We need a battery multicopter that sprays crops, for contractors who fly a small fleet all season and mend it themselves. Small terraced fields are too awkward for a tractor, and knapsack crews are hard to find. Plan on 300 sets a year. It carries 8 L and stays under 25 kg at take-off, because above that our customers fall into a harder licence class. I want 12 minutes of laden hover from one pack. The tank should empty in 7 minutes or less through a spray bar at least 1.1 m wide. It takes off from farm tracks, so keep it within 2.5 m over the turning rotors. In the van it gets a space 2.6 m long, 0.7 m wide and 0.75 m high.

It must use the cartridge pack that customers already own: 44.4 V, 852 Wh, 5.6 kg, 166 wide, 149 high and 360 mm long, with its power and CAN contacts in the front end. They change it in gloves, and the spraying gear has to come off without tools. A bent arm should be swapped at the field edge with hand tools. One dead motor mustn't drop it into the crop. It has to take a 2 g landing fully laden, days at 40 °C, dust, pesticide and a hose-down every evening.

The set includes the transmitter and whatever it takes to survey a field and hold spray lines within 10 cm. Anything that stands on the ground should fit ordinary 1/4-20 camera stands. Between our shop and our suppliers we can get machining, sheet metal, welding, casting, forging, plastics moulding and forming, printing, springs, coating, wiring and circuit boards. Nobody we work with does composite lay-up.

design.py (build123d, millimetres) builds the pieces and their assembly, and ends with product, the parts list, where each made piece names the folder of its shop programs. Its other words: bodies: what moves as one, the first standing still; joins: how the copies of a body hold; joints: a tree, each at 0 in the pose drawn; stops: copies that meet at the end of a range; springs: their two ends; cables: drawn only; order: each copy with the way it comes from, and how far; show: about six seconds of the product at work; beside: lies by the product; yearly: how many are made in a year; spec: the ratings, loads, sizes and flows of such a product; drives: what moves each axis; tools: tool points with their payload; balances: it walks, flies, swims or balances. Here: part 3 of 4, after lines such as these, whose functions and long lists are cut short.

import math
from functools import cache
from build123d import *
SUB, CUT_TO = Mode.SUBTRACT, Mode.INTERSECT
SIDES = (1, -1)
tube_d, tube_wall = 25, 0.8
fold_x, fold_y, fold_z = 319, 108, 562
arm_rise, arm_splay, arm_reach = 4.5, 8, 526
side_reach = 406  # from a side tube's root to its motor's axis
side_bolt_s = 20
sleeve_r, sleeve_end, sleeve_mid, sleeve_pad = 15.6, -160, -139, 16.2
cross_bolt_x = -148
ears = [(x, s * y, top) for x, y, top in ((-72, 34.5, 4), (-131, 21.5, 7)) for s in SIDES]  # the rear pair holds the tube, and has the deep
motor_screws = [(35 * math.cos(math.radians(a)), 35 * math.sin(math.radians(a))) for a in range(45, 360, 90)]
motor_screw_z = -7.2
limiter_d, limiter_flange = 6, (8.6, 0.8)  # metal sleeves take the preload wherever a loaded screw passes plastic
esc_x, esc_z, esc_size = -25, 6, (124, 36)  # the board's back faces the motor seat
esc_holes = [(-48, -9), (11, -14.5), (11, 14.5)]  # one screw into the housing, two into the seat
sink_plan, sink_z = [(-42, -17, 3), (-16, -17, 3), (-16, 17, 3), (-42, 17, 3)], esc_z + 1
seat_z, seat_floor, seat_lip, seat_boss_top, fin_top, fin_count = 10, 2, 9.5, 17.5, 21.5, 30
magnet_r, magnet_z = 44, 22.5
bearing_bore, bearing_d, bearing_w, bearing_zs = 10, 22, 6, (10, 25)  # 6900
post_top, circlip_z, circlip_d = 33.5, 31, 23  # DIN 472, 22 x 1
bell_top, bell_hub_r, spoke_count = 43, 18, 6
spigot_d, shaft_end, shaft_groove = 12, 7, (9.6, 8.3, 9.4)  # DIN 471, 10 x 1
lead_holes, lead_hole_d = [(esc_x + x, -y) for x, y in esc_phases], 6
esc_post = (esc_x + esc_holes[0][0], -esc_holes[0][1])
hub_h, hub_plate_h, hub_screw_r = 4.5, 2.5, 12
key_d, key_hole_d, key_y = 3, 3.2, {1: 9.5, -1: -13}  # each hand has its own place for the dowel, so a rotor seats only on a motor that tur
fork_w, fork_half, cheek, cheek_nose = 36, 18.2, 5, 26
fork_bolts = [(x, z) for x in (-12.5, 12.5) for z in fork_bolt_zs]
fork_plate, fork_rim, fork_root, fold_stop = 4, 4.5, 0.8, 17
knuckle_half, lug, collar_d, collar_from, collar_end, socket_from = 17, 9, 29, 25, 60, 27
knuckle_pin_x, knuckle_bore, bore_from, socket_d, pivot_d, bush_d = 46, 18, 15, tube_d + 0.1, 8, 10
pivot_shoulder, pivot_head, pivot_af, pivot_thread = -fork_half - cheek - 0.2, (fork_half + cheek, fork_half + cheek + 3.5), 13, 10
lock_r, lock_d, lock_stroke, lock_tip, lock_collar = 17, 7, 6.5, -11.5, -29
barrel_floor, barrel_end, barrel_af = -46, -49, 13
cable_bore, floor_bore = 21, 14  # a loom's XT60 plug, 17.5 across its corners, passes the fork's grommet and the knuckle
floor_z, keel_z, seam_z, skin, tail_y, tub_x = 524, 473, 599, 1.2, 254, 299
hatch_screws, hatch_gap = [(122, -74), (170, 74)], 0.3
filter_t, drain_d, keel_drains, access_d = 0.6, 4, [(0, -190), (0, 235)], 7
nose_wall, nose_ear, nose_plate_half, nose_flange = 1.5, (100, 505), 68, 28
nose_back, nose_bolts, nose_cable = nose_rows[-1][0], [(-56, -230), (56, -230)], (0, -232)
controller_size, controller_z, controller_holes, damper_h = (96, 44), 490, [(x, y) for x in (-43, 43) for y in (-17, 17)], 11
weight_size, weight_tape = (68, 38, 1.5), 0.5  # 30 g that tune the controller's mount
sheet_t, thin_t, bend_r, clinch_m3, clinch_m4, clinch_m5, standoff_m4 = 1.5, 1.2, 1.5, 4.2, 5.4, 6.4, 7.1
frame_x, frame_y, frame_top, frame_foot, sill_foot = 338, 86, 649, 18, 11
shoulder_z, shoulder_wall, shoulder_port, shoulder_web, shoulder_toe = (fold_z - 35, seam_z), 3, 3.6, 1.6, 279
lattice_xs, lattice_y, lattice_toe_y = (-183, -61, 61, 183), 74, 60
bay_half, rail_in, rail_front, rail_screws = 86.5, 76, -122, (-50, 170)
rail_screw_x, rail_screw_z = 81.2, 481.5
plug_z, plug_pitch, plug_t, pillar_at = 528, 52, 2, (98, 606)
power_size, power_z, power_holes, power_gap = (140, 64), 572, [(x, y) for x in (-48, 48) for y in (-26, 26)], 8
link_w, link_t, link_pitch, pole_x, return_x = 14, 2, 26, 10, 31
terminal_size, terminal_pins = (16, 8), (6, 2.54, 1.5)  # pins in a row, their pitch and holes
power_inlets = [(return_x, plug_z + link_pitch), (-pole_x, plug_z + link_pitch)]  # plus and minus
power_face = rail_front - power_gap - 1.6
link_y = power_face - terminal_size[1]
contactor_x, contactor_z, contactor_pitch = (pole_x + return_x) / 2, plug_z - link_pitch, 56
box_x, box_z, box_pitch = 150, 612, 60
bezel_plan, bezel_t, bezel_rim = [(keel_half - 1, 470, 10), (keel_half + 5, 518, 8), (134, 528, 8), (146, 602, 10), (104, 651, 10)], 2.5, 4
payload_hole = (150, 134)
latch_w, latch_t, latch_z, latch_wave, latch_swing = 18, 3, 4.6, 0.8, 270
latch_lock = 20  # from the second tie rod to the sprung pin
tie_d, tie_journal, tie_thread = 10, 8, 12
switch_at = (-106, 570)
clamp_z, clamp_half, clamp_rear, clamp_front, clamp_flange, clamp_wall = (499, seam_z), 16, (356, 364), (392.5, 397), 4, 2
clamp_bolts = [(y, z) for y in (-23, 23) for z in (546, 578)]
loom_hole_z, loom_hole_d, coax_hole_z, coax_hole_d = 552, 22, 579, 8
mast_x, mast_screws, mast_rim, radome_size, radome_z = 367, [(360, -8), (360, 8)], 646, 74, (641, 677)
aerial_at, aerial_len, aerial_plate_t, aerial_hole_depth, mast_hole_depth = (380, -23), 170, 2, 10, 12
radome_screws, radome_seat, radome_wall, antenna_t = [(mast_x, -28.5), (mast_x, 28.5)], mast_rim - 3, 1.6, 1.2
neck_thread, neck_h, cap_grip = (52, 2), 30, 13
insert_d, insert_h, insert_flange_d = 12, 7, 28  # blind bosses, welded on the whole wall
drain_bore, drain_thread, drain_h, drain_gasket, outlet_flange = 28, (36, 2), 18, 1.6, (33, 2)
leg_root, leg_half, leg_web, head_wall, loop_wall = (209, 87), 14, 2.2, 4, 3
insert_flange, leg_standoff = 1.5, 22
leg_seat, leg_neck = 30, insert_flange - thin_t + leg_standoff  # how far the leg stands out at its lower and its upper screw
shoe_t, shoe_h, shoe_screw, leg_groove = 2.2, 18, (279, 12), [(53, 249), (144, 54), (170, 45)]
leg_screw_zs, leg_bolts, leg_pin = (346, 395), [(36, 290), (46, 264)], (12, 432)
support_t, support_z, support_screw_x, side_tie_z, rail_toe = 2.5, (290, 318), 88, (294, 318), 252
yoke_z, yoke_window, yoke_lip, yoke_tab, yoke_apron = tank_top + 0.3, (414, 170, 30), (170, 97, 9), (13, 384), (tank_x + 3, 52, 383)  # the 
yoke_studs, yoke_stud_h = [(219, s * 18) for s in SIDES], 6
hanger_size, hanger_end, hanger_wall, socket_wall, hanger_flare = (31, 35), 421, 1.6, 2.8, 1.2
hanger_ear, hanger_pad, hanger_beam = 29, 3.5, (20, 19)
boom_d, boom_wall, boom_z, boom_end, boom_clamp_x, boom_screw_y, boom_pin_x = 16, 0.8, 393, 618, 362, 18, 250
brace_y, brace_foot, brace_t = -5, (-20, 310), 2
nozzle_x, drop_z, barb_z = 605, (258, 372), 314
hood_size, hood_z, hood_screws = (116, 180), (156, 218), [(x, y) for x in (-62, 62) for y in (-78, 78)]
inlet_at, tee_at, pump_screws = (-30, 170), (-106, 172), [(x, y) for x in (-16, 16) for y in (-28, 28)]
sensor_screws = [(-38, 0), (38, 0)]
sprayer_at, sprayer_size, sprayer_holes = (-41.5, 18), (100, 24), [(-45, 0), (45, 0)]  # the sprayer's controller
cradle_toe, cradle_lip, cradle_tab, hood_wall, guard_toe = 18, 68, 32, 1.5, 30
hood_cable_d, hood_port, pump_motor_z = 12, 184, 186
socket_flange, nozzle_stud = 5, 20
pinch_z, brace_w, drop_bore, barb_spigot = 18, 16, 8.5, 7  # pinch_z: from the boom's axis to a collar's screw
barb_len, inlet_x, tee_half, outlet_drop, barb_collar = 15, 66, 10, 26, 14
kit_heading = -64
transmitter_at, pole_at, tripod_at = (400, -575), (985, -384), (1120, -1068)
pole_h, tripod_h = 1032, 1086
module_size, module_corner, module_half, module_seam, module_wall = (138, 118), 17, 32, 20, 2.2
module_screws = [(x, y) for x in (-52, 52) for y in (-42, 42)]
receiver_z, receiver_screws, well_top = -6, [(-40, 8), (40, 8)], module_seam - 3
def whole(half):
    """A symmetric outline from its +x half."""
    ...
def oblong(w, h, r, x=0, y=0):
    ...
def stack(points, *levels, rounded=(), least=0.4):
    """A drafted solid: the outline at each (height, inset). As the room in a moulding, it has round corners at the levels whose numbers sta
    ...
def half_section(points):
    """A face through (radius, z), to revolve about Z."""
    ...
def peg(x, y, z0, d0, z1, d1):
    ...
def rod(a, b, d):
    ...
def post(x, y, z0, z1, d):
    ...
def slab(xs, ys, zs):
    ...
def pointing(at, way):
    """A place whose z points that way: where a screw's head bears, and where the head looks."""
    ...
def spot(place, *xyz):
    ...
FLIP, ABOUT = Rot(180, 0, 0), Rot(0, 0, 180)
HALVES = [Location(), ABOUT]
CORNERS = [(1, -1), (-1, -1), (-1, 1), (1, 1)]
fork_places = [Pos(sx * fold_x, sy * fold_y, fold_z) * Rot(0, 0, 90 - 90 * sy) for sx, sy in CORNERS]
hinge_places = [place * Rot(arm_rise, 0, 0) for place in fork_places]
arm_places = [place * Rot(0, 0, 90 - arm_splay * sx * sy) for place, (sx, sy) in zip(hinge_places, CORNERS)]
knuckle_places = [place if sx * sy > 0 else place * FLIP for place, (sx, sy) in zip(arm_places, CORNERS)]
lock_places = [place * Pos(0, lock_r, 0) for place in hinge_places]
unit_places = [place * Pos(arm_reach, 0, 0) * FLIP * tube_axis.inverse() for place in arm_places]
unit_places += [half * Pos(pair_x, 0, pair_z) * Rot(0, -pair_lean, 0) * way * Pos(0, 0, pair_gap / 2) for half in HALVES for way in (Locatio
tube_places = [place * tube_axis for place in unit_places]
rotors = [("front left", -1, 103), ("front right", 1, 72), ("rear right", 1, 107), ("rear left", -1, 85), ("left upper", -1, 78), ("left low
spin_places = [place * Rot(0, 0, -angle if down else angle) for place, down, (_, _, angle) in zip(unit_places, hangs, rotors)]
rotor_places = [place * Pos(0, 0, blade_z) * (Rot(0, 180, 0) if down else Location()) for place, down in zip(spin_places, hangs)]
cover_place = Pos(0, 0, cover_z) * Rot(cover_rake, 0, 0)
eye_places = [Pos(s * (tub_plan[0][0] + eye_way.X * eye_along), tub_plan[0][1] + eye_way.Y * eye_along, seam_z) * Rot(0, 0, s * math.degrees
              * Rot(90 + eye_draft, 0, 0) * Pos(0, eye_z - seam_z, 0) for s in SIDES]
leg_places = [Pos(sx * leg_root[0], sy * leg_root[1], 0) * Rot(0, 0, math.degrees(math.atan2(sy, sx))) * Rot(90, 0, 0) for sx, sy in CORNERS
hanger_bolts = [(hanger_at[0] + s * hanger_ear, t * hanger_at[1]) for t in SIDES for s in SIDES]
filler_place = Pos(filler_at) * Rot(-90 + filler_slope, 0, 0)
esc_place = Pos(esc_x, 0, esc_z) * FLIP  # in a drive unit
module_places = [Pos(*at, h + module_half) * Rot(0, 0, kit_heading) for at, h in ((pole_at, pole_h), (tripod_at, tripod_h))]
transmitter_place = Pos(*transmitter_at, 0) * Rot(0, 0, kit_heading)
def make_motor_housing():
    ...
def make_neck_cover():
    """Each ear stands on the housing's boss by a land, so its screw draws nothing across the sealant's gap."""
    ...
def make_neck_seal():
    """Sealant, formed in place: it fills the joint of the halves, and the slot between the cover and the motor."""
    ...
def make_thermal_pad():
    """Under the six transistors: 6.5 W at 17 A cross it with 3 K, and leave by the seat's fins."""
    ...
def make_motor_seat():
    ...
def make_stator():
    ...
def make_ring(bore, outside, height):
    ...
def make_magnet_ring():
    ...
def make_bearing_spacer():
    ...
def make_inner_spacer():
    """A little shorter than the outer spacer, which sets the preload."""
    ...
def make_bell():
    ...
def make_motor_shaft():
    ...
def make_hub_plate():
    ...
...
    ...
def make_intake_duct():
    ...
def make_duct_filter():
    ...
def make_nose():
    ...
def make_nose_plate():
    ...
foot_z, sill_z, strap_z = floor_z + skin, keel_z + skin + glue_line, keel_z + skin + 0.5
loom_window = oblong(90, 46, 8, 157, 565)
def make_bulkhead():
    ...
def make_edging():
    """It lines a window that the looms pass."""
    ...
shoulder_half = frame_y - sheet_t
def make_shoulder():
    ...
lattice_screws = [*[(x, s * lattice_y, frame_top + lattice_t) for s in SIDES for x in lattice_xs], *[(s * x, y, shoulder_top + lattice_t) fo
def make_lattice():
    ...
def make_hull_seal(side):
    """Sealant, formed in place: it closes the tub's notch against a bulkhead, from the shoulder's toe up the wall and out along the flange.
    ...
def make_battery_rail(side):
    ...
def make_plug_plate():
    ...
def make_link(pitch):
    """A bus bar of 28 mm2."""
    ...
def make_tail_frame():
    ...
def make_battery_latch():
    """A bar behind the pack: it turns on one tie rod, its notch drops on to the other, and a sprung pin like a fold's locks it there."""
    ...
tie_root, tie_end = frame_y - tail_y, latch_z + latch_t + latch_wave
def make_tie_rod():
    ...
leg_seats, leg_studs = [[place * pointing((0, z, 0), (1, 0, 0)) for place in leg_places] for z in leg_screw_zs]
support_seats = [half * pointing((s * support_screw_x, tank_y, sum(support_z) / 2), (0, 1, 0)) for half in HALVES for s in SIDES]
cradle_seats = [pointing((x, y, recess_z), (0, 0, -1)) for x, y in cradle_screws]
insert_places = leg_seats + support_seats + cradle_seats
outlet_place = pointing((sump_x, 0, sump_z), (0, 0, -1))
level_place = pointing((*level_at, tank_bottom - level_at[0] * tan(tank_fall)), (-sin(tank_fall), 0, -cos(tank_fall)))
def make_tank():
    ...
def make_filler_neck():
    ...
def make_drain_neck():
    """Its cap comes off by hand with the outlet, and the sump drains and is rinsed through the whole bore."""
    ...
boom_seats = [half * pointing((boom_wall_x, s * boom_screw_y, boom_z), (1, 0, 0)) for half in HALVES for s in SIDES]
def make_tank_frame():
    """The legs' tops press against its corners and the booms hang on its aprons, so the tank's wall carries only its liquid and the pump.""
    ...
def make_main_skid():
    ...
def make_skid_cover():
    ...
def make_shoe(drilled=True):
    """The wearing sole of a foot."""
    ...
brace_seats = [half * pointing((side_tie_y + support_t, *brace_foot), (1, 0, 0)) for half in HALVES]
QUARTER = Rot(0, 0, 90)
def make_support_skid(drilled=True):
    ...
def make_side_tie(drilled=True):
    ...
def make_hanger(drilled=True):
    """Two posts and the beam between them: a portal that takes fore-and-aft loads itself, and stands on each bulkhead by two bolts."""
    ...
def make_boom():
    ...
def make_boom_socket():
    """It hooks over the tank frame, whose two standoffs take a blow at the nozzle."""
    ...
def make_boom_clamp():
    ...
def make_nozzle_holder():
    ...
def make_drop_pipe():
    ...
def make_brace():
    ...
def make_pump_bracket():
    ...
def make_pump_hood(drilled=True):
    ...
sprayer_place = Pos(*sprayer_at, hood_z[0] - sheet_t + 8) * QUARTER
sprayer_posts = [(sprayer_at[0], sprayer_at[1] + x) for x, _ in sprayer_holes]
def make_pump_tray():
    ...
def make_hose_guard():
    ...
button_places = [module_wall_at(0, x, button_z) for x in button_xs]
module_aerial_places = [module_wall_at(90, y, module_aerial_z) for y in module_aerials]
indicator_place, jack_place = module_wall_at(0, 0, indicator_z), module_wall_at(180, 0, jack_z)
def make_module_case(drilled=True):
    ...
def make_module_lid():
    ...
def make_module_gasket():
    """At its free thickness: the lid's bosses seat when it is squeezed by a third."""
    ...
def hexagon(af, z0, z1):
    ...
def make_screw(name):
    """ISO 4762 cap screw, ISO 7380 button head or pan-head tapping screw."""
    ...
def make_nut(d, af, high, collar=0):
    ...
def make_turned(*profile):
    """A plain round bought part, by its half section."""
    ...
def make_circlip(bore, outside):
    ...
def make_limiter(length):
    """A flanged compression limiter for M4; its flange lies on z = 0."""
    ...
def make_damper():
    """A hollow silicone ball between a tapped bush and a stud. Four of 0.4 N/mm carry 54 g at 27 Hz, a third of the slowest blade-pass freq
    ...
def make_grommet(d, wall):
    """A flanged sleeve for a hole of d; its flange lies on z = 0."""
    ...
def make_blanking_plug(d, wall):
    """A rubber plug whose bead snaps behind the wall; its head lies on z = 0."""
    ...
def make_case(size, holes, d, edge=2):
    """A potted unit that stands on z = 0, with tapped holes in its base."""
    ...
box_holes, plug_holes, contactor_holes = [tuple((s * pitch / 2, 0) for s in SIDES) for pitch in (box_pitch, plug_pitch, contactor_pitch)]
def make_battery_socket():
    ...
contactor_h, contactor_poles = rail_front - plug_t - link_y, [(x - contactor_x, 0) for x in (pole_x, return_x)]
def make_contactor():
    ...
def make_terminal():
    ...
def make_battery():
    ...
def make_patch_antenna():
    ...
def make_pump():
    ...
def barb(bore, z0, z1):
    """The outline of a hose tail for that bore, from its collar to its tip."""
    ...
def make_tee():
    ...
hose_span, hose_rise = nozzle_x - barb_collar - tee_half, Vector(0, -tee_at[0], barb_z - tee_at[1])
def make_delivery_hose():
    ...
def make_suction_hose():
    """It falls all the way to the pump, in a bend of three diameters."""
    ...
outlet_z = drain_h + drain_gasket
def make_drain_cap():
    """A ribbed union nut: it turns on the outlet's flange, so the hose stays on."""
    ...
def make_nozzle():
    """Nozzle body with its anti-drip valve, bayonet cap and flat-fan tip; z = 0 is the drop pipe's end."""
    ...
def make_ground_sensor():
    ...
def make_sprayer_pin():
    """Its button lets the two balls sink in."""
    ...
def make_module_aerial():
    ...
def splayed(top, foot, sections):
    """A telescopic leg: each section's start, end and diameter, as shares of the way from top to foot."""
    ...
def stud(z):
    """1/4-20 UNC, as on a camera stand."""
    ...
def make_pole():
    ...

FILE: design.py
@cache
def make_tripod():
    crown_at, spread = tripod_h - 110, 488
    with BuildPart() as tripod:
        revolve(half_section([(0, 650), (17, 650), (19, 715), (13, 718), (13, crown_at - 22), (42, crown_at - 18), (42, crown_at + 10), (16, crown_at + 16), (16, tripod_h - 60), (0, tripod_h - 60)]), Axis.Z)
        add([stack(oblong(78, 56, 14), (tripod_h - 62, 4), (tripod_h - 50, 0), (tripod_h - 24, 0)), stack(oblong(84, 70, 16), (tripod_h - 24, 2), (tripod_h - 12, 0), (tripod_h, 6)), stud(tripod_h)])
        add([rod((20, 20, tripod_h - 42), (70, 70, tripod_h - 56), 10), rod((60, 60, tripod_h - 53), (108, 108, tripod_h - 66), 27)])  # the pan handle
        add([rod((0, 0, crown_at - 30), (-30, -24, crown_at - 60), 9), rod((-29, -23, crown_at - 57), (-18, -20, crown_at - 95), 11)])  # the column's crank
        with PolarLocations(0, 3, 7 - kit_heading):
            add(splayed((34, 0, crown_at), (spread, 0, 13), [(0, 0.09, 37), (0, 0.34, 29), (0.31, 0.36, 41), (0.3, 0.65, 24), (0.62, 0.66, 36), (0.6, 0.95, 20), (0.93, 0.965, 31), (0.96, 1, 24)]))
            add([Solid.make_sphere(13).moved(Location((spread, 0, 13))), rod((8, 0, 664), (176, 0, 672), 11)])
    return tripod.part


def facing(y):
    return Plane.XZ.offset(-y)


@cache
def make_transmitter():
    with BuildPart() as transmitter:
        add(facing(0) * stack(whole([(84, 0, 14), (86, 165, 14), (72, 180, 20), (62, 254, 10)]), (-26, 5), (-20, 0), (20, 0), (26, 5)))
        for s in SIDES:
            add(facing(-26) * peg(s * 50, 122, -1, 50, 2, 48))
            add(facing(-26) * peg(s * 50, 122, -8, 24, 3, 40), mode=SUB)
            add([facing(-26) * peg(s * 50, 122, -9, 12, 24, 8), rod((s * 76, -6, 165), (s * 94, -8, 186), 6)])
        add([facing(-26) * post(x, z, -1, 6, 9) for x, z in ((-62, 165), (-46, 165), (-12, 166), (14, 166), (-12, 146), (14, 146), (14, 102), (36, 58), (66, 66))])
        add([facing(-26) * post(54, 38, -1, 2, 32), facing(-26) * stack(oblong(18, 16, 2, 0, 58), (-1, 0), (2, 0))])
        add(facing(0) * stack(oblong(92, 34, 4, 0, 268), (-5, 0), (5, 0)))  # the phone's holder
        add([facing(0) * stack(oblong(18, 16, 4, x, 268), (-6, 0), (6, 0)) for x in (-28, 0, 28)], mode=SUB)
    return transmitter.part

@cache
def make_phone_clip():
    with BuildPart() as clip:
        add([slab((-18, 18), (-4, 4), (285, 374)), slab((-16, 16), (-18, 4), (366, 375)), slab((-16, 16), (-18, 4), (289, 298))])
    return clip.part


@cache
def make_pane(w, h, r, t):
    with BuildPart() as pane:
        with BuildSketch():
            RectangleRounded(w, h, r)
        extrude(amount=t)
    return pane.part


@cache
def make_nut_pillar():
    with BuildPart() as pillar:
        add(hexagon(7, 0, -frame_y - rail_front))
        add(post(0, 0, 0, 40, 4), mode=SUB)
    return pillar.part


@cache
def make_module_receiver():
    with BuildPart() as receiver:
        add([make_board((90, 52), tuple((x, 0) for x, _ in receiver_screws)), stack(oblong(50, 46, 4), (1.6, 0), (18, 0))])
    return receiver.part


# ---------------------------------------------------------------- where the small parts sit

X, Y, Z = Vector(1, 0, 0), Vector(0, 1, 0), Vector(0, 0, 1)
tail_place = Location(Plane((0, tail_y, 0), (-1, 0, 0), (0, 1, 0)))  # z points aft
tie_places = [tail_place * Pos(-s * pillar_at[0], pillar_at[1], 0) for s in SIDES]
latch_place, payload_place = tie_places[0], pointing((*payload_hole, floor_z), -Z)
switch_place = tail_place * Pos(-switch_at[0], switch_at[1], bezel_t)
plate_back, plate_front = Location(Plane((0, rail_front, 0), (-1, 0, 0), (0, 1, 0))), Location(facing(rail_front - plug_t))
power_place = Location(facing(rail_front - power_gap)) * Pos(0, power_z, 0)
controller_place = Location(facing(nose_back - damper_h)) * Pos(0, controller_z, 0)
box_places = [half * Location(facing(shoulder_half)) * Pos(s * box_x, box_z, 0) for half, s in ((ABOUT, 1), (ABOUT, -1), (Location(), -1), (Location(), 1))]
link_places = [Location(facing(link_y)) * Pos(x, z, 0) for x, z in ((-pole_x, plug_z), (pole_x, contactor_z), (return_x, contactor_z))]  # minus; plus to the contactor, and from it
link_screw_places = [place * Pos(0, n * link_pitch, link_t) for place, spans in zip(link_places, (1, 1, 2)) for n in (0, spans)]
edging_places = [Location(facing(-frame_y)) * Pos(x, 0, 0) for x in (0, -loom_window[0][0] - loom_window[1][0])]
lock_places.append(latch_place * Pos(2 * pillar_at[0] + latch_lock, 0, latch_z - fork_half) * FLIP)
lock_bush_places = [place * Pos(x, y, 0) * (Location() if sx * sy > 0 else FLIP) for place, (sx, sy) in zip(knuckle_places, CORNERS) for x, y in lock_holes]
aerial_places = [half * Pos(*aerial_at, clamp_z[0] - aerial_plate_t) for half in HALVES]
clamp_bolt_places = [half * pointing((frame_x + clamp_flange, y, z), X) for half in HALVES for y, z in clamp_bolts]
fork_grommet_places = [place * pointing((0, shoulder_half - fold_y, 0), -Y) for place in fork_places]
side_bolt_places = [place * pointing((side_bolt_s - side_reach, clamp_half, 0), Y) for place in tube_places[4:]]
leg_bolt_places = [place * Pos(s, z, 0) * (Location() if sx * sy > 0 else FLIP) * Pos(0, 0, leg_half + support_t) for place, (sx, sy) in zip(leg_places, CORNERS) for s, z in leg_bolts]
skid_grip = 2 * (leg_half + support_t)
skid_washer_places = [*leg_bolt_places, *[place * Pos(0, 0, -skid_grip) * FLIP for place in leg_bolt_places]]
leg_washer_places = [place * Pos(0, 0, z) for places, z in ((leg_seats, leg_seat), (leg_studs, leg_neck)) for place in places]
yoke_stud_places = [half * Pos(x, y, yoke_z) for half in HALVES for x, y in yoke_studs]
shoe_screw_places = [place * pointing((*shoe_screw, s * (leg_half + shoe_t + 0.15)), Z * s) for place in leg_places for s in SIDES]
hanger_half = hanger_size[1] / 2
hanger_bolt_places = [half * pointing((x, y, floor_z - hanger_pad), -Z) for half in HALVES for x, y in hanger_bolts]
pin_places = [place * Pos(*leg_pin, 0) * (FLIP if sx * sy > 0 else Location()) * Pos(0, 0, hanger_half) for place, (sx, sy) in zip(leg_places, CORNERS)]
pinch_places = [half * pointing((x, y, boom_z + way * pinch_z), -Y) for half in HALVES for x, y, way in ((boom_clamp_x, brace_y - brace_t, -1), (nozzle_x, brace_y, 1))]
pinch_nut_places = [half * pointing((x, -brace_y, boom_z + way * pinch_z), Y) for half in HALVES for x, way in ((boom_clamp_x, -1), (nozzle_x, 1))]
hatch_screw_spots = [(s * x, y) for s in SIDES for x, y in hatch_screws]
crest_nuts = [(s * x, y) for sy in (1, -1) for s in SIDES for x, y in hatch_screws if y * sy > 0]
hose_places = [Location(Plane((s * tee_half, *tee_at), (s, 0, 0), hose_rise)) for s in SIDES]
barb_places = [half * pointing((nozzle_x - boom_d / 2, 0, barb_z), -X) for half in HALVES]
inlet_place = pointing((inlet_x, *inlet_at), X)
clip_places = [place * pointing(at, X) for place in hose_places for at in ((2, 0, 0), (hose_span - 7, 0, hose_rise.length))]
wide_clip_places = [outlet_place * Pos(0, 0, outlet_drop + 2), inlet_place * Pos(0, 0, 2)]


def under(place, depth):
    """The place of a nut on the far side of what a screw passes through."""
    return place * Pos(0, 0, -depth) * FLIP


if __name__ == "__main__":
    nut_m4, nut_m5, nut_m6 = make_nut(4, 7, 3.2, 1.8), make_nut(5, 8, 4.7, 1.5), make_nut(6, 10, 5.2, 1.8)
    clinch_nut = make_turned((2, -0.9), (2.7, -0.9), (2.7, 0), (3.95, 0), (3.95, 2), (2, 2))
    button = make_turned((0, -24), (8, -24), (8, 0), (9.5, 0), (9.5, 1.5), (7, 2.5), (6, 2.5), (6, 3.5), (0, 4))
    tank_boss = make_turned((2, 0), (insert_flange_d / 2, 0), (insert_flange_d / 2, insert_flange), (insert_d / 2, insert_flange), (insert_d / 2, insert_h), (2, insert_h))
    washer, wide_washer = make_ring(4.3, 9, 0.8), make_ring(4.3, 12, 1)
    fold_bush = make_turned((pivot_d / 2, knuckle_half - lug), (bush_d / 2 + 0.02, knuckle_half - lug), (bush_d / 2 + 0.02, knuckle_half), (7.5, knuckle_half), (7.5, knuckle_half + 1), (pivot_d / 2, knuckle_half + 1))
    tube_grommet = make_turned((10.7, -6), (tube_d / 2 - tube_wall + 0.02, -6), (tube_d / 2 - tube_wall + 0.02, 0), (12.3, 0), (12.3, 1.5), (10.7, 1.5))
    assembly = Compound(children=[
        Location() * make_lower_shell(),  # Lower shell-1
        Location() * make_upper_shell(),  # Upper shell-1
        cover_place * make_cover_gasket(),  # Cover gasket-1
        cover_place * make_top_cover(),  # Top cover-1
        cover_place * make_status_lamp(),  # Status lamp-1
        cover_place * make_vent_filter(1),  # Left vent filter-1
        cover_place * make_vent_filter(-1),  # Right vent filter-1
        Location() * make_intake_cover(1),  # Left intake cover-1
        Location() * make_intake_cover(-1),  # Right intake cover-1
        *[Pos(x, y, hatch_seat) * make_screw("ISO7380 M4x10") for x, y in hatch_screw_spots],  # Cover screw
        *[place * make_intake_duct() for place in eye_places],  # Intake duct
        *[place * make_duct_filter() for place in eye_places],  # Duct filter
        *[place * make_blanking_plug(access_d, skin + 0.1) for place in access_places],  # Keel plug
        Location() * make_nose(),  # Nose-1
        Location() * make_nose_plate(),  # Nose plate-1
        *[pointing((s * nose_ear[0], nose_back - 3, nose_ear[1]), -Y) * make_screw("ISO7380 M4x8") for s in SIDES],  # Nose screw
        *[Pos(x, y, foot_z) * make_screw("ISO7380 M4x8") for x, y in nose_bolts],  # Nose bolt
        *[pointing((s * nose_ear[0], nose_back + sheet_t, nose_ear[1]), Y) * clinch_nut for s in SIDES],  # Nose nut
        *[pointing((x, y, floor_z - sheet_t), -Z) * clinch_nut for x, y in nose_bolts],  # Nose nut
        controller_place * make_flight_controller(),  # Flight controller-1
        controller_place * Pos(0, 0, -weight_tape) * make_pane(*weight_size[:2], 3, weight_tape),  # Weight tape-1
        controller_place * Pos(0, 0, -weight_tape - weight_size[2]) * make_damper_weight(),  # Damper weight-1
        *[controller_place * Pos(x, y, 0) * make_damper() for x, y in controller_holes],  # Damper
        *[controller_place * Pos(x, y, 1.6) * make_screw("ISO7380 M3x6") for x, y in controller_holes],  # Controller screw
        *[half * make_bulkhead() for half in HALVES],  # Bulkhead
        *[pointing((x, y, frame_top - sheet_t), -Z) * clinch_nut for x, y in crest_nuts],  # Cover nut
        *[place * make_edging() for place in edging_places],  # Edging
        *[half * make_shoulder() for half in HALVES],  # Shoulder
        *[half * make_hull_seal(1) for half in HALVES],  # Left hull seal
        *[half * make_hull_seal(-1) for half in HALVES],  # Right hull seal
        *[half * Pos(x, lattice_y, frame_top - sheet_t) * FLIP * make_turned((1.5, -0.9), (2.1, -0.9), (2.1, 0), (3.15, 0), (3.15, 1.5), (1.5, 1.5)) for half in HALVES for x in lattice_xs],  # Lattice nut
        Location() * make_lattice(),  # Lattice-1
        *[Pos(at) * make_screw("ISO7380 M3x6") for at in lattice_screws],  # Lattice screw
        Pos(rail_screw_x, 0, 0) * make_battery_rail(1),  # Left battery rail-1
        Pos(-rail_screw_x, 0, 0) * make_battery_rail(-1),  # Right battery rail-1
        *[pointing((s * rail_screw_x, y, keel_z), -Z) * make_screw("TAPPING 3.5x9.5") for s in SIDES for y in rail_screws],  # Keel screw
        *[pointing((s * rail_screw_x, y, rail_screw_z), way) * make_screw("TAPPING 3.5x13") for y, way in ((rail_front - plug_t, -Y), (tail_y + bezel_t, Y)) for s in SIDES],  # Rail screw
        Location() * make_plug_plate(),  # Plug plate-1
        *[plate_back * Pos(s * pillar_at[0], pillar_at[1], 0) * make_nut_pillar() for s in SIDES],  # Pillar
        *[pointing((s * pillar_at[0], y, pillar_at[1]), way) * make_screw("ISO7380 M4x8") for y, way in ((-shoulder_half, Y), (rail_front - plug_t, -Y)) for s in SIDES],  # Pillar screw
        plate_back * Pos(0, plug_z, 0) * make_battery_socket(),  # Battery socket-1
        *[plate_front * Pos(x, plug_z, 0) * make_screw("ISO7380 M4x8") for x, _ in plug_holes],  # Socket screw
        plate_front * Pos(contactor_x, contactor_z, 0) * make_contactor(),  # Contactor-1
        *[plate_back * Pos(x - contactor_x, contactor_z, 0) * make_screw("ISO7380 M4x8") for x, _ in contactor_holes],  # Contactor screw
        power_place * make_power_board(),  # Power board-1
        *[power_place * Pos(x, y, -power_gap) * make_ring(3, 4.2, power_gap) for x, y in power_holes],  # Standoff
        *[power_place * Pos(x, y, 1.6) * make_screw("ISO7380 M3x6") for x, y in power_holes],  # Power board screw
        *[Location(facing(power_face)) * Pos(x, z, 0) * make_terminal() for x, z in power_inlets],  # Main terminal
        *[place * make_link(link_pitch) for place in link_places[:2]],  # Short link
        link_places[2] * make_link(2 * link_pitch),  # Long link-1
        *[place * make_screw("ISO7380 M6x8") for place in link_screw_places],  # Link screw
        box_places[0] * make_case((76, 36, 14), box_holes, 3),  # Converter-1
        box_places[1] * make_case((76, 36, 18), box_holes, 3),  # Sprayer converter-1
        box_places[2] * make_case((76, 36, 18), box_holes, 3),  # Radio-1
        box_places[3] * make_case((76, 36, 16), box_holes, 3),  # Satellite receiver-1
        *[under(place * Pos(x, 0, 0), sheet_t) * make_screw("ISO7380 M3x6") for place in box_places for x, _ in box_holes],  # Unit screw
        tail_place * make_tail_frame(),  # Tail frame-1
        latch_place * Pos(0, 0, latch_z) * make_battery_latch(),  # Battery latch-1
        latch_place * Pos(0, 0, latch_z + latch_t) * make_ring(tie_journal + 0.2, 12, latch_wave),  # Latch spring-1
        latch_place * Pos(2 * pillar_at[0] + latch_lock, 0, latch_z + latch_t) * make_ring(10.5, 20, cheek - latch_t),  # Latch washer-1
        *[place * make_tie_rod() for place in tie_places],  # Tie rod
        *[place * Pos(0, 0, tie_end) * wide_washer for place in tie_places],  # Tie washer
        *[place * Pos(0, 0, tie_end + 1) * make_screw("ISO7380 M4x8") for place in tie_places],  # Latch screw
        *[under(place, sheet_t - tie_root) * make_screw("ISO7380 M4x8") for place in tie_places],  # Tie screw
        switch_place * button,  # Main switch-1
        under(switch_place, bezel_t) * make_nut(16, 19, 3),  # Switch nut-1
        Location() * make_battery(),  # Battery-1
        *[place * make_grommet(cable_bore, sheet_t + fork_plate) for place in fork_grommet_places],  # Fork grommet
        *[half * pointing((frame_x - shoulder_wall, 0, loom_hole_z), -X) * make_grommet(loom_hole_d, shoulder_wall + 1) for half in HALVES],  # Loom grommet
        *[half * pointing((frame_x - shoulder_wall, 0, coax_hole_z), -X) * make_grommet(coax_hole_d, shoulder_wall + 1) for half in HALVES],  # Coax grommet
        Pos(*nose_cable, foot_z) * make_grommet(floor_bore, skin + sheet_t),  # Floor grommet-1
        payload_place * make_turned((0, -12), (8, -12), (8, 0), (10, 0), (10, 4), (6, 4), (6, 13), (0, 13)),  # Payload socket-1
        under(payload_place, skin) * make_nut(16, 19, 3),  # Payload nut-1
        payload_place * make_turned((0, 13), (6, 13), (6, 5), (7.5, 5), (7.5, 34), (4.5, 48), (0, 48)),  # Payload plug-1
        *[half * make_side_clamp() for half in HALVES],  # Side clamp
        *[half * pointing((clamp_rear[0], 0, coax_hole_z), -X) * make_grommet(coax_hole_d, clamp_rear[1] - clamp_rear[0]) for half in HALVES],  # Clamp grommet
        *[place * make_screw("ISO4762 M5x16") for place in clamp_bolt_places],  # Clamp bolt
        *[under(place, clamp_flange + shoulder_wall) * make_turned((2.5, -0.9), (clinch_m5 / 2, -0.9), (clinch_m5 / 2, 0), (4.3, 0), (4.3, 2), (2.5, 2)) for place in clamp_bolt_places],  # Clamp nut
        *[half * make_mast() for half in HALVES],  # Mast
        *[half * Pos(x, y, mast_floor) * make_screw("ISO4762 M4x10") for half in HALVES for x, y in mast_screws],  # Mast screw
        *[half * Pos(mast_x, 0, mast_rim) * make_patch_antenna() for half in HALVES],  # Satellite antenna
        *[half * make_radome() for half in HALVES],  # Radome
        *[half * pointing((x, y, radome_seat), -Z) * make_screw("TAPPING 2.9x13") for half in HALVES for x, y in radome_screws],  # Radome screw
        *[half * Pos(0, 0, clamp_z[0] - aerial_plate_t) * make_antenna_plate() for half in HALVES],  # Antenna plate
        *[half * pointing((x, y, clamp_z[0] - aerial_plate_t), -Z) * make_screw("ISO7380 M4x8") for half in HALVES for x, y in mast_screws],  # Antenna screw
        *[place * make_turned((0, 9), (2.5, 9), (2.5, 0), (5, 0), (5, 2 - aerial_len), (3.5, -aerial_len), (0, -aerial_len)) for place in aerial_places],  # Radio antenna
        *[place * Pos(0, 0, aerial_plate_t) * nut_m5 for place in aerial_places],  # Rod nut
        *[place * make_fold_fork() for place in fork_places],  # Fold fork
        *[place * pointing((x, frame_y - fold_y + fork_plate, z), Y) * make_screw("ISO4762 M4x16") for place in fork_places for x, z in fork_bolts],  # Fork bolt
        *[place * way * fold_bush for place in hinge_places for way in (Location(), FLIP)],  # Fold bush
        *[place * make_pivot_pin() for place in hinge_places],  # Pivot pin
        *[place * Pos(0, 0, pivot_shoulder) * FLIP * make_ring(6.4, 12, 1.6) for place in hinge_places],  # Pivot washer
        *[place * Pos(0, 0, pivot_shoulder - 1.6) * FLIP * nut_m6 for place in hinge_places],  # Pivot nut
        *[place * make_knuckle() for place in knuckle_places],  # Knuckle
        *[place * Pos(knuckle_pin_x, 0, -14) * make_turned((0, 0), (2, 0), (2, 28), (0, 28)) for place in arm_places],  # Knuckle pin
        *[place * make_lock_bush() for place in lock_bush_places],  # Lock bush
        *[place * make_lock_barrel() for place in lock_places],  # Lock barrel
        *[place * make_lock_pin() for place in lock_places],  # Lock pin
        *[place * Pos(0, 0, barrel_floor) * make_lock_spring() for place in lock_places],  # Lock spring
        *[place * make_lock_knob() for place in lock_places],  # Lock knob
        *[place * make_arm_tube(True) for place in tube_places[:4]],  # Folding tube
        *[place * make_arm_tube(False) for place in tube_places[4:]],  # Side tube
        *[place * pointing((-side_reach, 0, 0), -X) * tube_grommet for place in tube_places[4:]],  # Tube grommet
        *[place * make_screw("ISO4762 M4x40") for place in side_bolt_places],  # Root bolt
        *[under(place, 2 * clamp_half) * nut_m4 for place in side_bolt_places],  # Root nut
        *[place * make_motor_housing() for place in unit_places],  # Motor housing
        *[place * make_neck_cover() for place in unit_places],  # Neck cover
        *[place * make_neck_seal() for place in unit_places],  # Neck seal
        *[place * Pos(ear) * make_screw("TAPPING 3.5x16") for place in unit_places for ear in ears],  # Neck screw
        *[place * Pos(cross_bolt_x, 0, sleeve_pad) * make_screw("ISO4762 M4x40") for place in unit_places],  # Cross bolt
        *[under(place * Pos(cross_bolt_x, 0, 0), sleeve_pad) * nut_m4 for place in unit_places],  # Cross nut
        *[place * esc_place * make_speed_controller() for place in unit_places],  # Speed controller
        *[place * make_thermal_pad() for place in unit_places],  # Thermal pad
        *[place * Pos(*esc_post, esc_z) * make_screw("TAPPING 2.9x9.5") for place in unit_places],  # Board screw
        *[place * esc_place * Pos(x, y, 1.6) * make_screw("ISO7380 M3x6") for place in unit_places for x, y in esc_holes[1:]],  # Sink screw
        *[place * make_motor_seat() for place in unit_places],  # Motor seat
        *[place * Pos(x, y, motor_screw_z) * FLIP * make_limiter(seat_z - motor_screw_z) for place in unit_places for x, y in motor_screws],  # Motor sleeve
        *[place * Pos(x, y, motor_screw_z - limiter_flange[1]) * FLIP * make_screw("ISO4762 M4x25") for place in unit_places for x, y in motor_screws],  # Motor screw
        *[place * Pos(x, y, seat_z + seat_floor) * make_grommet(lead_hole_d, seat_z + seat_floor - sink_z) for place in unit_places for x, y in lead_holes],  # Lead grommet
        *[place * make_stator() for place in unit_places],  # Stator
        *[place * Pos(0, 0, z) * make_ring(14.4, bearing_d, bearing_w) for place in unit_places for z in bearing_zs],  # Bearing outer
        *[place * Pos(0, 0, z) * make_ring(bearing_bore, 13.8, bearing_w) for place in spin_places for z in bearing_zs],  # Bearing inner
        *[place * Pos(0, 0, bearing_zs[0] + bearing_w) * make_bearing_spacer() for place in unit_places],  # Bearing spacer
        *[place * Pos(0, 0, bearing_zs[0] + bearing_w) * make_inner_spacer() for place in spin_places],  # Inner spacer
        *[place * Pos(0, 0, circlip_z) * make_circlip(19.4, circlip_d) for place in unit_places],  # Circlip
        *[place * make_bell() for place in spin_places],  # Bell
        *[place * Pos(0, 0, magnet_z) * make_magnet_ring() for place in spin_places],  # Magnet ring
        *[place * make_motor_shaft() for place in spin_places],  # Motor shaft
        *[place * Pos(0, 0, shaft_groove[2] - 0.1) * make_ring(10.2, 13.4, bearing_zs[0] - shaft_groove[2] + 0.1) for place in spin_places],  # Preload washer
        *[place * Pos(0, 0, shaft_groove[1]) * make_circlip(shaft_groove[0], 13.2) for place in spin_places],  # Shaft clip
        *[place * Pos(0, key_y[hand], bell_top - 4) * make_turned((0, 0), (key_d / 2, 0), (key_d / 2, 8), (0, 8)) for place, (_, hand, _) in zip(spin_places, rotors)],  # Rotor dowel
        *[place * make_rotor(1) for place, (_, hand, _) in zip(rotor_places, rotors) if hand > 0],  # Anticlockwise rotor
        *[place * make_rotor(-1) for place, (_, hand, _) in zip(rotor_places, rotors) if hand < 0],  # Clockwise rotor
        *[place * half * make_leading_edge(1) for place, (_, hand, _) in zip(rotor_places, rotors) if hand > 0 for half in HALVES],  # Anticlockwise edge
        *[place * half * make_leading_edge(-1) for place, (_, hand, _) in zip(rotor_places, rotors) if hand < 0 for half in HALVES],  # Clockwise edge
        *[place * Pos(0, 0, bell_top + hub_h) * make_hub_plate() for place in spin_places],  # Hub plate
        *[place * Pos(s * hub_screw_r, 0, bell_top + hub_h + hub_plate_h) * make_screw("ISO7380 M4x14") for place in spin_places for s in SIDES],  # Hub screw
        *[half * make_hanger() for half in HALVES],  # Hanger
        *[place * make_limiter(hanger_pad + skin) for place in hanger_bolt_places],  # Hanger sleeve
        *[place * Pos(0, 0, limiter_flange[1]) * make_screw("ISO4762 M4x10") for place in hanger_bolt_places],  # Hanger bolt
        *[half * Pos(s * x, y, foot_z + sheet_t) * clinch_nut for half in HALVES for s in SIDES for x, y in hanger_bolts[:2]],  # Hanger nut
        *[place * make_sprayer_pin() for place in pin_places],  # Sprayer pin
        Location() * make_tank(),  # Tank-1
        *[place * tank_boss for place in insert_places],  # Tank boss
        filler_place * make_filler_neck(),  # Filler neck-1
        filler_place * make_turned((0, neck_h + 1.5), (neck_thread[0] / 2, neck_h + 1.5), (neck_thread[0] / 2, neck_h - cap_grip), (31, neck_h - cap_grip), (30, neck_h + 4), (5, neck_h + 5), (4, neck_h + 9), (0, neck_h + 9)),  # Tank cap-1
        filler_place * make_turned((0, -14), (18, -14), (21.6, neck_h), (25.5, neck_h), (25.5, neck_h + 1.5), (20.6, neck_h + 1.5), (17, -13), (0, -13)),  # Strainer-1
        outlet_place * make_drain_neck(),  # Drain neck-1
        outlet_place * Pos(0, 0, drain_h) * make_ring(drain_bore, outlet_flange[0], drain_gasket + 0.4),  # Drain gasket-1
        outlet_place * make_turned((3, outlet_z), (outlet_flange[0] / 2, outlet_z), (outlet_flange[0] / 2, outlet_z + outlet_flange[1]), (7, outlet_z + outlet_flange[1]), (7, outlet_drop), *barb(8, outlet_drop, outlet_drop + barb_len), (3, outlet_drop + barb_len)),  # Outlet-1
        outlet_place * make_drain_cap(),  # Drain cap-1
        level_place * make_turned((0, 0), (14, 0), (14, 6), (12, 8), (0, 8)),  # Level sensor-1
        Location() * make_tank_frame(),  # Tank frame-1
        *[place * Pos(0, 0, leg_neck - leg_standoff) * make_ring(4, standoff_m4, leg_standoff) for place in leg_studs],  # Leg standoff
        *[place * make_ring(4, standoff_m4, yoke_stud_h) for place in yoke_stud_places],  # Boom standoff
        *[under(place, thin_t) * clinch_nut for place in boom_seats],  # Apron nut
        *[place * make_main_skid() for place in leg_places],  # Main skid
        *[place * make_skid_cover() for place in leg_places],  # Skid cover
        *[place * make_shoe() for place in leg_places],  # Shoe
        *[place * make_screw("TAPPING 3.5x13") for place in shoe_screw_places],  # Shoe screw
        *[place * Pos(0, 0, insert_h) * make_ring(4.3, limiter_d, leg_seat - insert_h) for place in leg_seats],  # Leg sleeve
        *[place * wide_washer for place in leg_washer_places],  # Leg washer
        *[place * Pos(0, 0, 1) * make_screw("ISO7380 M4x30") for place in leg_washer_places[:4]],  # Skid screw
        *[place * Pos(0, 0, 1) * make_screw("ISO7380 M4x8") for place in leg_washer_places[4:]],  # Leg screw
        *[half * make_support_skid() for half in HALVES],  # Support skid
        *[half * QUARTER.inverse() * make_side_tie() for half in HALVES],  # Side tie
        *[place * Pos(0, 0, insert_h) * make_ring(4.3, 16, 1) for place in support_seats[:3]],  # Support washer
        *[place * Pos(0, 0, insert_h + (sheet_t if k == 3 else 1)) * make_screw("ISO7380 M4x6") for k, place in enumerate(support_seats)],  # Support screw
        *[under(place, 0) * make_ring(4.3, limiter_d, skid_grip) for place in leg_bolt_places],  # Skid sleeve
        *[place * washer for place in skid_washer_places],  # Skid washer
        *[place * Pos(0, 0, 0.8) * make_screw("ISO7380 M4x40") for place in leg_bolt_places],  # Skid bolt
        *[under(place, skid_grip + 0.8) * nut_m4 for place in leg_bolt_places],  # Skid nut
        Location() * make_hose_guard(),  # Hose guard-1
        *[half * make_boom_socket() for half in HALVES],  # Boom socket
        *[place * Pos(0, 0, socket_flange) * make_screw("ISO7380 M4x8") for place in boom_seats],  # Boom screw
        *[place * Pos(0, 0, yoke_stud_h) * wide_washer for place in yoke_stud_places],  # Hook washer
        *[place * Pos(0, 0, yoke_stud_h + 1) * make_screw("ISO7380 M4x6") for place in yoke_stud_places],  # Hook screw
        *[half * make_boom() for half in HALVES],  # Boom
        *[half * pointing((boom_end, 0, boom_z), X) * make_turned((0, -9), (boom_d / 2 - boom_wall + 0.02, -9), (boom_d / 2 - boom_wall + 0.02, 0), (boom_d / 2, 0), (boom_d / 2 - 1, 1.5), (0, 1.5)) for half in HALVES],  # Boom plug
        *[half * Pos(boom_pin_x, 0, boom_z + 11.5) * make_screw("ISO4762 M4x30") for half in HALVES],  # Boom bolt
        *[under(half * Pos(boom_pin_x, 0, boom_z), 11.5) * nut_m4 for half in HALVES],  # Boom nut
        *[half * make_boom_clamp() for half in HALVES],  # Boom clamp
        *[half * make_brace() for half in HALVES],  # Brace
        *[place * Pos(0, 0, brace_t) * make_screw("ISO7380 M4x12") for place in brace_seats],  # Brace screw
        *[under(place, support_t) * wide_washer for place in brace_seats],  # Brace washer
        *[under(place, support_t + 1) * nut_m4 for place in brace_seats],  # Brace nut
        *[half * make_nozzle_holder() for half in HALVES],  # Nozzle holder
        *[place * make_screw("ISO7380 M4x20") for place in pinch_places],  # Pinch screw
        *[place * nut_m4 for place in pinch_nut_places],  # Pinch nut
        *[half * Pos(nozzle_x, 0, 0) * make_drop_pipe() for half in HALVES],  # Drop pipe
        *[half * Pos(nozzle_x, 0, drop_z[0]) * make_nozzle() for half in HALVES],  # Nozzle
        *[place * make_turned((2, -4), (barb_spigot / 2 - 0.02, -4), (barb_spigot / 2 - 0.02, 0), (5.5, 0), (5.5, barb_collar - boom_d / 2), *barb(6, barb_collar - boom_d / 2, barb_collar - boom_d / 2 + barb_len), (2, barb_collar - boom_d / 2 + barb_len)) for place in barb_places],  # Hose tail
        *[half * make_pump_bracket() for half in HALVES],  # Pump bracket

        *[place * Pos(0, 0, insert_h + thin_t) * make_screw("ISO7380 M4x6") for place in cradle_seats],  # Bracket screw
        Location() * make_pump_hood(),  # Pump hood-1
        pointing((0, hood_size[1] / 2 - 0.4, hood_port), Y) * make_grommet(hood_cable_d, hood_wall + 1),  # Hood grommet-1
        Location() * make_pump(),  # Pump-1
        *[Pos(x, y, hood_z[1] + thin_t) * make_screw("ISO7380 M4x10") for x, y in pump_screws],  # Pump screw
        inlet_place * make_turned((3, 17 - inlet_x), (6.02, 17 - inlet_x), (6.02, 0), *barb(8, 0, barb_len), (3, barb_len)),  # Pump inlet-1
        Pos(0, *tee_at) * make_tee(),  # Tee-1
        Location() * make_pump_tray(),  # Pump tray-1
        *[pointing((x, y, hood_z[0] - sheet_t), -Z) * clinch_nut for x, y in hood_screws],  # Tray nut
        *[Pos(x, y, hood_z[0] + 3) * make_screw("ISO7380 M4x8") for x, y in hood_screws],  # Tray screw
        Pos(0, 0, hood_z[0] - sheet_t) * make_ground_sensor(),  # Ground sensor-1
        *[Pos(x, y, hood_z[0]) * make_screw("ISO7380 M4x8") for x, y in sensor_screws],  # Sensor screw
        *[Pos(x, y, hood_z[0] - sheet_t) * make_ring(3, 4.2, 8) for x, y in sprayer_posts],  # Tray standoff
        sprayer_place * make_sprayer_controller(),  # Sprayer controller-1
        *[sprayer_place * Pos(x, y, 1.6) * make_screw("ISO7380 M3x6") for x, y in sprayer_holes],  # Sprayer board screw
        Location() * make_suction_hose(),  # Suction hose-1
        *[place * make_delivery_hose() for place in hose_places],  # Delivery hose
        *[place * make_ring(8.8, 10.2, 5) for place in clip_places],  # Hose clip
        *[place * make_ring(11.8, 13.2, 5) for place in wide_clip_places],  # Suction clip
        *[place * make_module_case() for place in module_places],  # Module case
        *[place * Pos(0, 0, module_seam) * make_module_gasket() for place in module_places],  # Module gasket
        *[place * make_module_lid() for place in module_places],  # Module lid
        *[place * jack_place * make_turned((0, -10), (4, -10), (4, 0), (5.5, 0), (5.5, 3), (4.5, 4), (0, 4)) for place in module_places],  # Charging jack
        *[under(place * jack_place, module_wall) * make_nut(8, 13, 4) for place in module_places],  # Jack nut
        *[under(place * Pos(x, y, well_top), 0) * make_screw("TAPPING 2.9x9.5") for place in module_places for x, y in module_screws],  # Module screw
        *[place * Pos(0, 0, -module_half) * make_ring(6.35, 8.06, 9) for place in module_places],  # Module insert
        *[place * Pos(0, 8, receiver_z) * make_module_receiver() for place in module_places],  # Module receiver
        *[place * Pos(x, y, receiver_z + 1.6) * make_screw("TAPPING 2.9x9.5") for place in module_places for x, y in receiver_screws],  # Receiver screw
        *[place * Pos(0, 30, module_wall - module_half) * make_pane(68, 38, 9, 19) for place in module_places],  # Module battery
        *[place * seat * button for place in module_places for seat in button_places],  # Module button
        *[under(place * seat, module_wall) * make_nut(16, 19, 3) for place in module_places for seat in button_places],  # Button nut
        *[place * indicator_place * make_pane(78, 7, 2, 0.8) for place in module_places],  # Indicator
        *[place * seat * Rot(0, 0, turn) * make_module_aerial() for place in module_places for seat, turn in zip(module_aerial_places, (-22, 26))],  # Module antenna
        *[under(place * seat, module_wall) * make_nut(8, 13, 4) for place in module_places for seat in module_aerial_places],  # Antenna nut
        Pos(*pole_at, 0) * Rot(0, 0, kit_heading) * make_pole(),  # Pole-1
        Pos(*tripod_at, 0) * Rot(0, 0, kit_heading) * make_tripod(),  # Tripod-1
        transmitter_place * make_transmitter(),  # Transmitter-1
        transmitter_place * Location(facing(-26)) * Pos(0, 216, 0) * make_pane(92, 40, 2, 0.6),  # Display-1
        transmitter_place * Location(facing(-26)) * Pos(42, 166, 0) * make_turned((0, 0), (7.5, 0), (7.5, 6), (6, 8), (0, 8)),  # Stop button-1
        transmitter_place * make_phone_clip(),  # Phone clip-1
        transmitter_place * Location(facing(-4)) * Pos(0, 332, 0) * make_pane(140, 68, 10, 11),  # Phone-1
        transmitter_place * Location(facing(-15)) * Pos(0, 332, 0) * make_pane(116, 58, 2, 0.5),  # Phone screen-1
    ])


# ---------------------------------------------------------------- product

def made(material, finish, **more):
    return dict(material=material, finish=finish, **more)


def bought(name, finish, material, grams, **more):
    return dict(bought=name, finish=finish, material=material, grams=grams, **more)


def thread(male, d, pitch, a, b):
    return {"male": male, "d": d, "pitch": pitch, "from": list(a), "to": list(b)}


def tapped(d, pitch, holes, z0, z1):
    return [thread(False, d, pitch, (x, y, z0), (x, y, z1)) for x, y in holes]


BLACK, WHITE, RED, DARK, ANODISED = "#2b2c2e plastic", "#f4f4f2 plastic", "#ee4030 plastic", "#26272a paint", "#26272a anodised"
NYLON, EXTRUDED, SHEET, STAINLESS = "PA6-GF30", "aluminium 6063-T6", "aluminium 5052-H32", "stainless steel 303"
made_pieces = {
    "Lower shell": made("PC-ABS", BLACK), "Upper shell": made("PC-ABS", BLACK), "Top cover": made("ASA", WHITE),
    "Left intake cover": made("ASA", BLACK), "Right intake cover": made("ASA", BLACK), "Intake duct": made("ASA", BLACK), "Nose": made("ASA", BLACK),
    "Nose plate": made(SHEET, ANODISED), "Bulkhead": made(SHEET, ANODISED), "Shoulder": made(EXTRUDED, ANODISED), "Plug plate": made(SHEET, "aluminium"),
    "Lattice": made(SHEET, ANODISED), "Damper weight": made("stainless steel 304", "stainless steel"), "Tank frame": made(SHEET, "#efeee6 paint"),
    "Left battery rail": made("HDPE", BLACK), "Right battery rail": made("HDPE", BLACK), "Tail frame": made("ASA", BLACK),
    "Battery latch": made(SHEET, "aluminium", threads=[thread(False, 10, 1, (2 * pillar_at[0] + latch_lock, 0, 0), (2 * pillar_at[0] + latch_lock, 0, latch_t))]),
    "Tie rod": made("aluminium 6061-T6", "aluminium"),
    "Flight controller": made("FR4", "green plastic"), "Power board": made("FR4", "green plastic"), "Speed controller": made("FR4", "green plastic"), "Sprayer controller": made("FR4", "green plastic"),
    "Short link": made("copper", "tin"), "Long link": made("copper", "tin"), "Antenna plate": made(SHEET, ANODISED),
    "Side clamp": made("aluminium 6061-T6", ANODISED), "Mast": made("ASA", BLACK), "Radome": made("ASA", BLACK),
    "Fold fork": made("aluminium 6061-T6", ANODISED, threads=[thread(False, 10, 1, spot(Rot(arm_rise, 0, 0), 0, lock_r, -fork_half - cheek), spot(Rot(arm_rise, 0, 0), 0, lock_r, -fork_half))]),
    "Knuckle": made("aluminium 6061-T6", ANODISED), "Lock bush": made(STAINLESS, "stainless steel"),
    "Lock barrel": made("aluminium 7075-T6", ANODISED, threads=[thread(True, 10, 1, (0, 0, -fork_half), (0, 0, 1.5 - fork_half - cheek))]),
    "Pivot pin": made(STAINLESS, "stainless steel", threads=[thread(True, 6, 1, (0, 0, pivot_shoulder - pivot_thread), (0, 0, pivot_shoulder - 1.5))]),
    "Lock pin": made("alloy steel 42CrMo4", "nickel", threads=[thread(True, 4, 0.7, (0, 0, knob_top - 7), (0, 0, knob_top))]),
    "Lock knob": made("aluminium 6061-T6", ANODISED, threads=[thread(False, 4, 0.7, (0, 0, knob_top), (0, 0, knob_top - 10))]),
    "Lock spring": made("stainless steel 304", "stainless steel"),
    "Folding tube": made("aluminium 7075-T6", ANODISED), "Side tube": made("aluminium 7075-T6", ANODISED),
    "Motor housing": made(NYLON, BLACK), "Neck cover": made(NYLON, BLACK), "Motor seat": made("aluminium A380", DARK), "Bell": made("aluminium A380", "#3a3b3e paint"),
    "Motor shaft": made(STAINLESS, "stainless steel"), "Bearing spacer": made("aluminium 6061-T6", "aluminium"), "Inner spacer": made("aluminium 6061-T6", "aluminium"),
    "Hub plate": made(SHEET, ANODISED),
    "Anticlockwise rotor": made(NYLON, BLACK), "Clockwise rotor": made(NYLON, BLACK),
    "Hanger": made(NYLON, BLACK), "Tank": made("HDPE", "#efeee6 plastic"),
    "Filler neck": made("HDPE", WHITE, threads=[thread(True, *neck_thread, (0, 0, 7), (0, 0, neck_h))]),
    "Drain neck": made("HDPE", WHITE, threads=[thread(True, *drain_thread, (0, 0, 7), (0, 0, drain_h))]),
    "Main skid": made(NYLON, WHITE), "Skid cover": made(NYLON, WHITE), "Shoe": made("HDPE", WHITE), "Support skid": made(NYLON, WHITE), "Side tie": made(NYLON, WHITE), "Hose guard": made(SHEET, "aluminium"),
    "Boom": made("aluminium 6061-T6", ANODISED), "Boom socket": made("PA12", WHITE), "Boom clamp": made("PA12", BLACK), "Nozzle holder": made("PA12", BLACK),
    "Brace": made(SHEET, ANODISED), "Drop pipe": made("PVC", BLACK), "Pump bracket": made(SHEET, "aluminium"), "Pump hood": made("ASA", BLACK), "Pump tray": made(SHEET, ANODISED),
    "Module case": made("ASA", RED), "Module lid": made("ASA", RED),
}
standard_parts = {
    "ISO7380 M3x6": ["Controller screw", "Power board screw", "Unit screw", "Sink screw", "Sprayer board screw", "Lattice screw"], "ISO7380 M6x8": ["Link screw"],
    "ISO7380 M4x8": ["Nose screw", "Nose bolt", "Pillar screw", "Socket screw", "Contactor screw", "Tray screw", "Sensor screw", "Latch screw", "Tie screw", "Antenna screw", "Leg screw", "Boom screw"],
    "ISO7380 M4x10": ["Cover screw", "Pump screw"], "ISO7380 M4x14": ["Hub screw"], "ISO7380 M4x20": ["Pinch screw"],
    "ISO7380 M4x6": ["Support screw", "Bracket screw", "Hook screw"], "ISO7380 M4x12": ["Brace screw"], "ISO7380 M4x30": ["Skid screw"], "ISO7380 M4x40": ["Skid bolt"],
    "ISO4762 M4x10": ["Mast screw", "Hanger bolt"], "ISO4762 M4x16": ["Fork bolt"], "ISO4762 M4x25": ["Motor screw"], "ISO4762 M4x30": ["Boom bolt"], "ISO4762 M4x40": ["Root bolt", "Cross bolt"],
    "ISO4762 M5x16": ["Clamp bolt"],
    "TAPPING 2.9x9.5": ["Board screw", "Module screw", "Receiver screw"], "TAPPING 2.9x13": ["Radome screw"], "TAPPING 3.5x9.5": ["Keel screw"], "TAPPING 3.5x13": ["Rail screw", "Shoe screw"], "TAPPING 3.5x16": ["Neck screw"],
    "ISO10511 M4": ["Root nut", "Cross nut", "Boom nut", "Pinch nut", "Skid nut", "Brace nut"], "ISO7040 M5": ["Rod nut"], "ISO7040 M6": ["Pivot nut"],
    "CLINCH M4": ["Nose nut", "Cover nut", "Tray nut", "Hanger nut", "Apron nut"], "CLINCH M3": ["Lattice nut"], "CLINCH M5": ["Clamp nut"], "STANDOFF M3x8": ["Standoff", "Tray standoff"], "ISO2338 4x28": ["Knuckle pin"], "ISO2338 3x8": ["Rotor dowel"],
    "STANDOFF M4x22": ["Leg standoff"], "STANDOFF M4x6": ["Boom standoff"], "ISO7089 M4": ["Skid washer"], "ISO7089 M6": ["Pivot washer"], "ISO7089 M10": ["Latch washer"],
    "ISO4035 M8": ["Antenna nut", "Jack nut"], "BEARING 6900": ["Bearing outer", "Bearing inner"],
}
MOTOR, TRANSMITTER, PHONE = "frameless brushless outrunner motor 81 x 10, 110 rpm/V, 44.4 V 1100 W", "radio control transmitter 2.4 GHz with sprung phone clip", "smartphone in a bumper case"
button_thread, panel_nut = [thread(True, 16, 1, (0, 0, 0), (0, 0, -24))], bought("panel nut M16x1", "stainless steel", "stainless steel", 2, threads=tapped(16, 1, [(0, 0)], 0, 3))
bought_units = {
    "Stator": bought(MOTOR, "copper", "copper", 135), "Magnet ring": bought(MOTOR, "blackened steel", "steel", 52),
    "Circlip": bought("DIN 472 circlip 22 x 1, stainless", "stainless steel", "stainless spring steel 301", 1, flexible=True),
    "Preload washer": bought("bearing wave washer 10 x 13.4, stainless", "stainless steel", "stainless spring steel 301", 0.2, flexible=True),
    "Shaft clip": bought("DIN 471 circlip 10 x 1, stainless", "stainless steel", "stainless spring steel 301", 0.4, flexible=True),
    **{f"{place} grommet": bought(f"sleeve grommet for a {d} mm hole", "black rubber", "rubber EPDM", d / 24)
       for place, d in (("Fork", cable_bore), ("Loom", loom_hole_d), ("Coax", coax_hole_d), ("Clamp", coax_hole_d), ("Floor", floor_bore), ("Hood", hood_cable_d), ("Lead", lead_hole_d), ("Tube", round(tube_d - 2 * tube_wall)))},
    **dict.fromkeys(("Anticlockwise edge", "Clockwise edge"), bought("self-adhesive polyurethane leading-edge guard, 0.3 thick", WHITE, "TPU", 3.5)),
    **dict.fromkeys(("Left vent filter", "Right vent filter", "Duct filter"), bought("self-adhesive water-repellent vent membrane", "black felt", "felt", 1.5)),
    **dict.fromkeys(("Neck seal", "Left hull seal", "Right hull seal"), bought("polyurethane sealant", "black rubber", "polyurethane rubber", 0.8)),
    "Thermal pad": bought("insulating thermal gap filler 3 W/m K, 1 thick", "#8f9aa6 plastic", "silicone", 1.8),
    "Edging": bought("edge protection profile for 1.5 mm sheet", "black rubber", "rubber EPDM", 2), "Keel plug": bought(f"blanking plug for a {access_d} mm hole", "black rubber", "rubber EPDM", 0.2),
    "Boom plug": bought("ribbed plug for tube 16 x 0.8", BLACK, "LDPE", 0.8),
    "Fold bush": bought("flanged plain bush 8 x 10 x 10, polymer", "#d9c98a plastic", "acetal (POM)", 0.5),
    "Latch spring": bought("wave spring washer 8.2 x 12, 30 N at 0.8 and 1.6 free, stainless", "stainless steel", "stainless spring steel 301", 0.2, flexible=True),
    **dict.fromkeys(("Tie washer", "Leg washer", "Hook washer", "Brace washer"), bought("ISO 7093 washer 4.3 x 12 x 1, stainless", "stainless steel", "stainless steel", 0.8)),
    "Support washer": bought("mudguard washer 4.3 x 16 x 1, stainless", "stainless steel", "stainless steel", 1.5),
    **{f"{place} sleeve": bought(f"flanged compression limiter M4, 6 x {length:g}, aluminium", "aluminium", "aluminium 7075-T6", round(0.1 + 0.037 * length, 2))
       for place, length in (("Motor", seat_z - motor_screw_z), ("Hanger", hanger_pad + skin))},
    **{f"{place} sleeve": bought(f"spacer tube 4.3 x 6 x {length:g}, aluminium", "aluminium", "aluminium 7075-T6", round(0.037 * length, 2)) for place, length in (("Leg", leg_seat - insert_h), ("Skid", skid_grip))},
    "Weight tape": bought("insulating double-sided acrylic tape, 0.5 thick", "#8f9aa6 plastic", "acrylic", 1),
    "Payload socket": bought("M12 panel socket, 5 poles 4 A, with M16x1.5 neck", "nickel", "brass", 16, threads=[thread(True, 16, 1.5, (0, 0, 0), (0, 0, -12)), thread(True, 12, 1, (0, 0, 4), (0, 0, 13))]),
    "Payload nut": bought("panel nut M16x1.5", "nickel", "brass", 2, threads=tapped(16, 1.5, [(0, 0)], 0, 3)),
    "Payload plug": bought("M12 cable plug, 5 poles 4 A, overmoulded", BLACK, "TPU", 16, threads=tapped(12, 1, [(0, 0)], 5, 13)),
    "Battery": bought("lithium cartridge battery 44.4 V 852 Wh with protection, balancing, thermistor and current sensor, reporting over CAN", "#45474b plastic", "PC", 5600),
    "Battery socket": bought("floating blind-mate battery socket, two poles 60 V 200 A with M6 terminals, and three CAN pins", BLACK, "PBT-GF30", 60,
                             threads=[*tapped(4, 0.7, plug_holes, 0, 9), *tapped(6, 1, [(s * pole_x, 0) for s in SIDES], link_y - rail_front, link_y - rail_front + 9)]),
    "Contactor": bought("solid-state main contactor 60 V 200 A with pre-charge, fuse and a fused live tap", "#55585c plastic", "PBT-GF30", 85,
                        threads=[*tapped(4, 0.7, contactor_holes, 0, 9), *tapped(6, 1, contactor_poles, contactor_h, contactor_h - 9)]),
    "Main terminal": bought("board power terminal M6, 36 pins, 250 A", "tin", "brass", 16, threads=tapped(6, 1, [(0, 0)], terminal_size[1], 0)),
    "Converter": bought("potted DC-DC converter 44.4 V to 12 V 2 A", "aluminium", "aluminium", 40, threads=tapped(3, 0.5, box_holes, 0, 9)),
    "Sprayer converter": bought("potted DC-DC converter 44.4 V to 12 V, limited to 3.5 A and proof against shorts", "aluminium", "aluminium", 55, threads=tapped(3, 0.5, box_holes, 0, 9)),
    "Radio": bought("control and data radio 2.4 GHz and 920 MHz, 12 V 2 W", BLACK, "ABS", 40, threads=tapped(3, 0.5, box_holes, 0, 9)),
    "Satellite receiver": bought("dual-antenna RTK receiver 12 V 2 W", "aluminium", "aluminium", 45, threads=tapped(3, 0.5, box_holes, 0, 9)),
    "Satellite antenna": bought("satellite patch antenna with ground plane and CAN compass", "#d8cfb8 plastic", "ceramic", 45),
    "Radio antenna": bought("rod antenna with M5 stud and coaxial lead", BLACK, "TPU", 18, threads=[thread(True, 5, 0.8, (0, 0, 0), (0, 0, 9))]),
    "Status lamp": bought("sealed LED status lamp 12 V 2 W", "#1c1d20 plastic", "PC", 25),
    "Main switch": bought("sealed push switch 16 mm, latching, 60 V 3 A", "stainless steel", "stainless steel", 14, threads=button_thread), "Switch nut": panel_nut,
    "Cover gasket": bought("self-adhesive EPDM foam strip 8 x 3", "black rubber", "foam", 6),
    "Damper": bought("hollow silicone ball damper 11 x 11, 30 Shore A, 0.4 N/mm each way, M3 male and female", "black rubber", "silicone", 1.2, threads=[thread(True, 3, 0.5, (0, 0, -damper_h), (0, 0, -damper_h - 4)), thread(False, 3, 0.5, (0, 0, 0), (0, 0, -5))]),
    "Pillar": bought("hexagon spacer M4 x 36, aluminium", "aluminium", "aluminium", 3, threads=tapped(4, 0.7, [(0, 0)], 0, -frame_y - rail_front)),
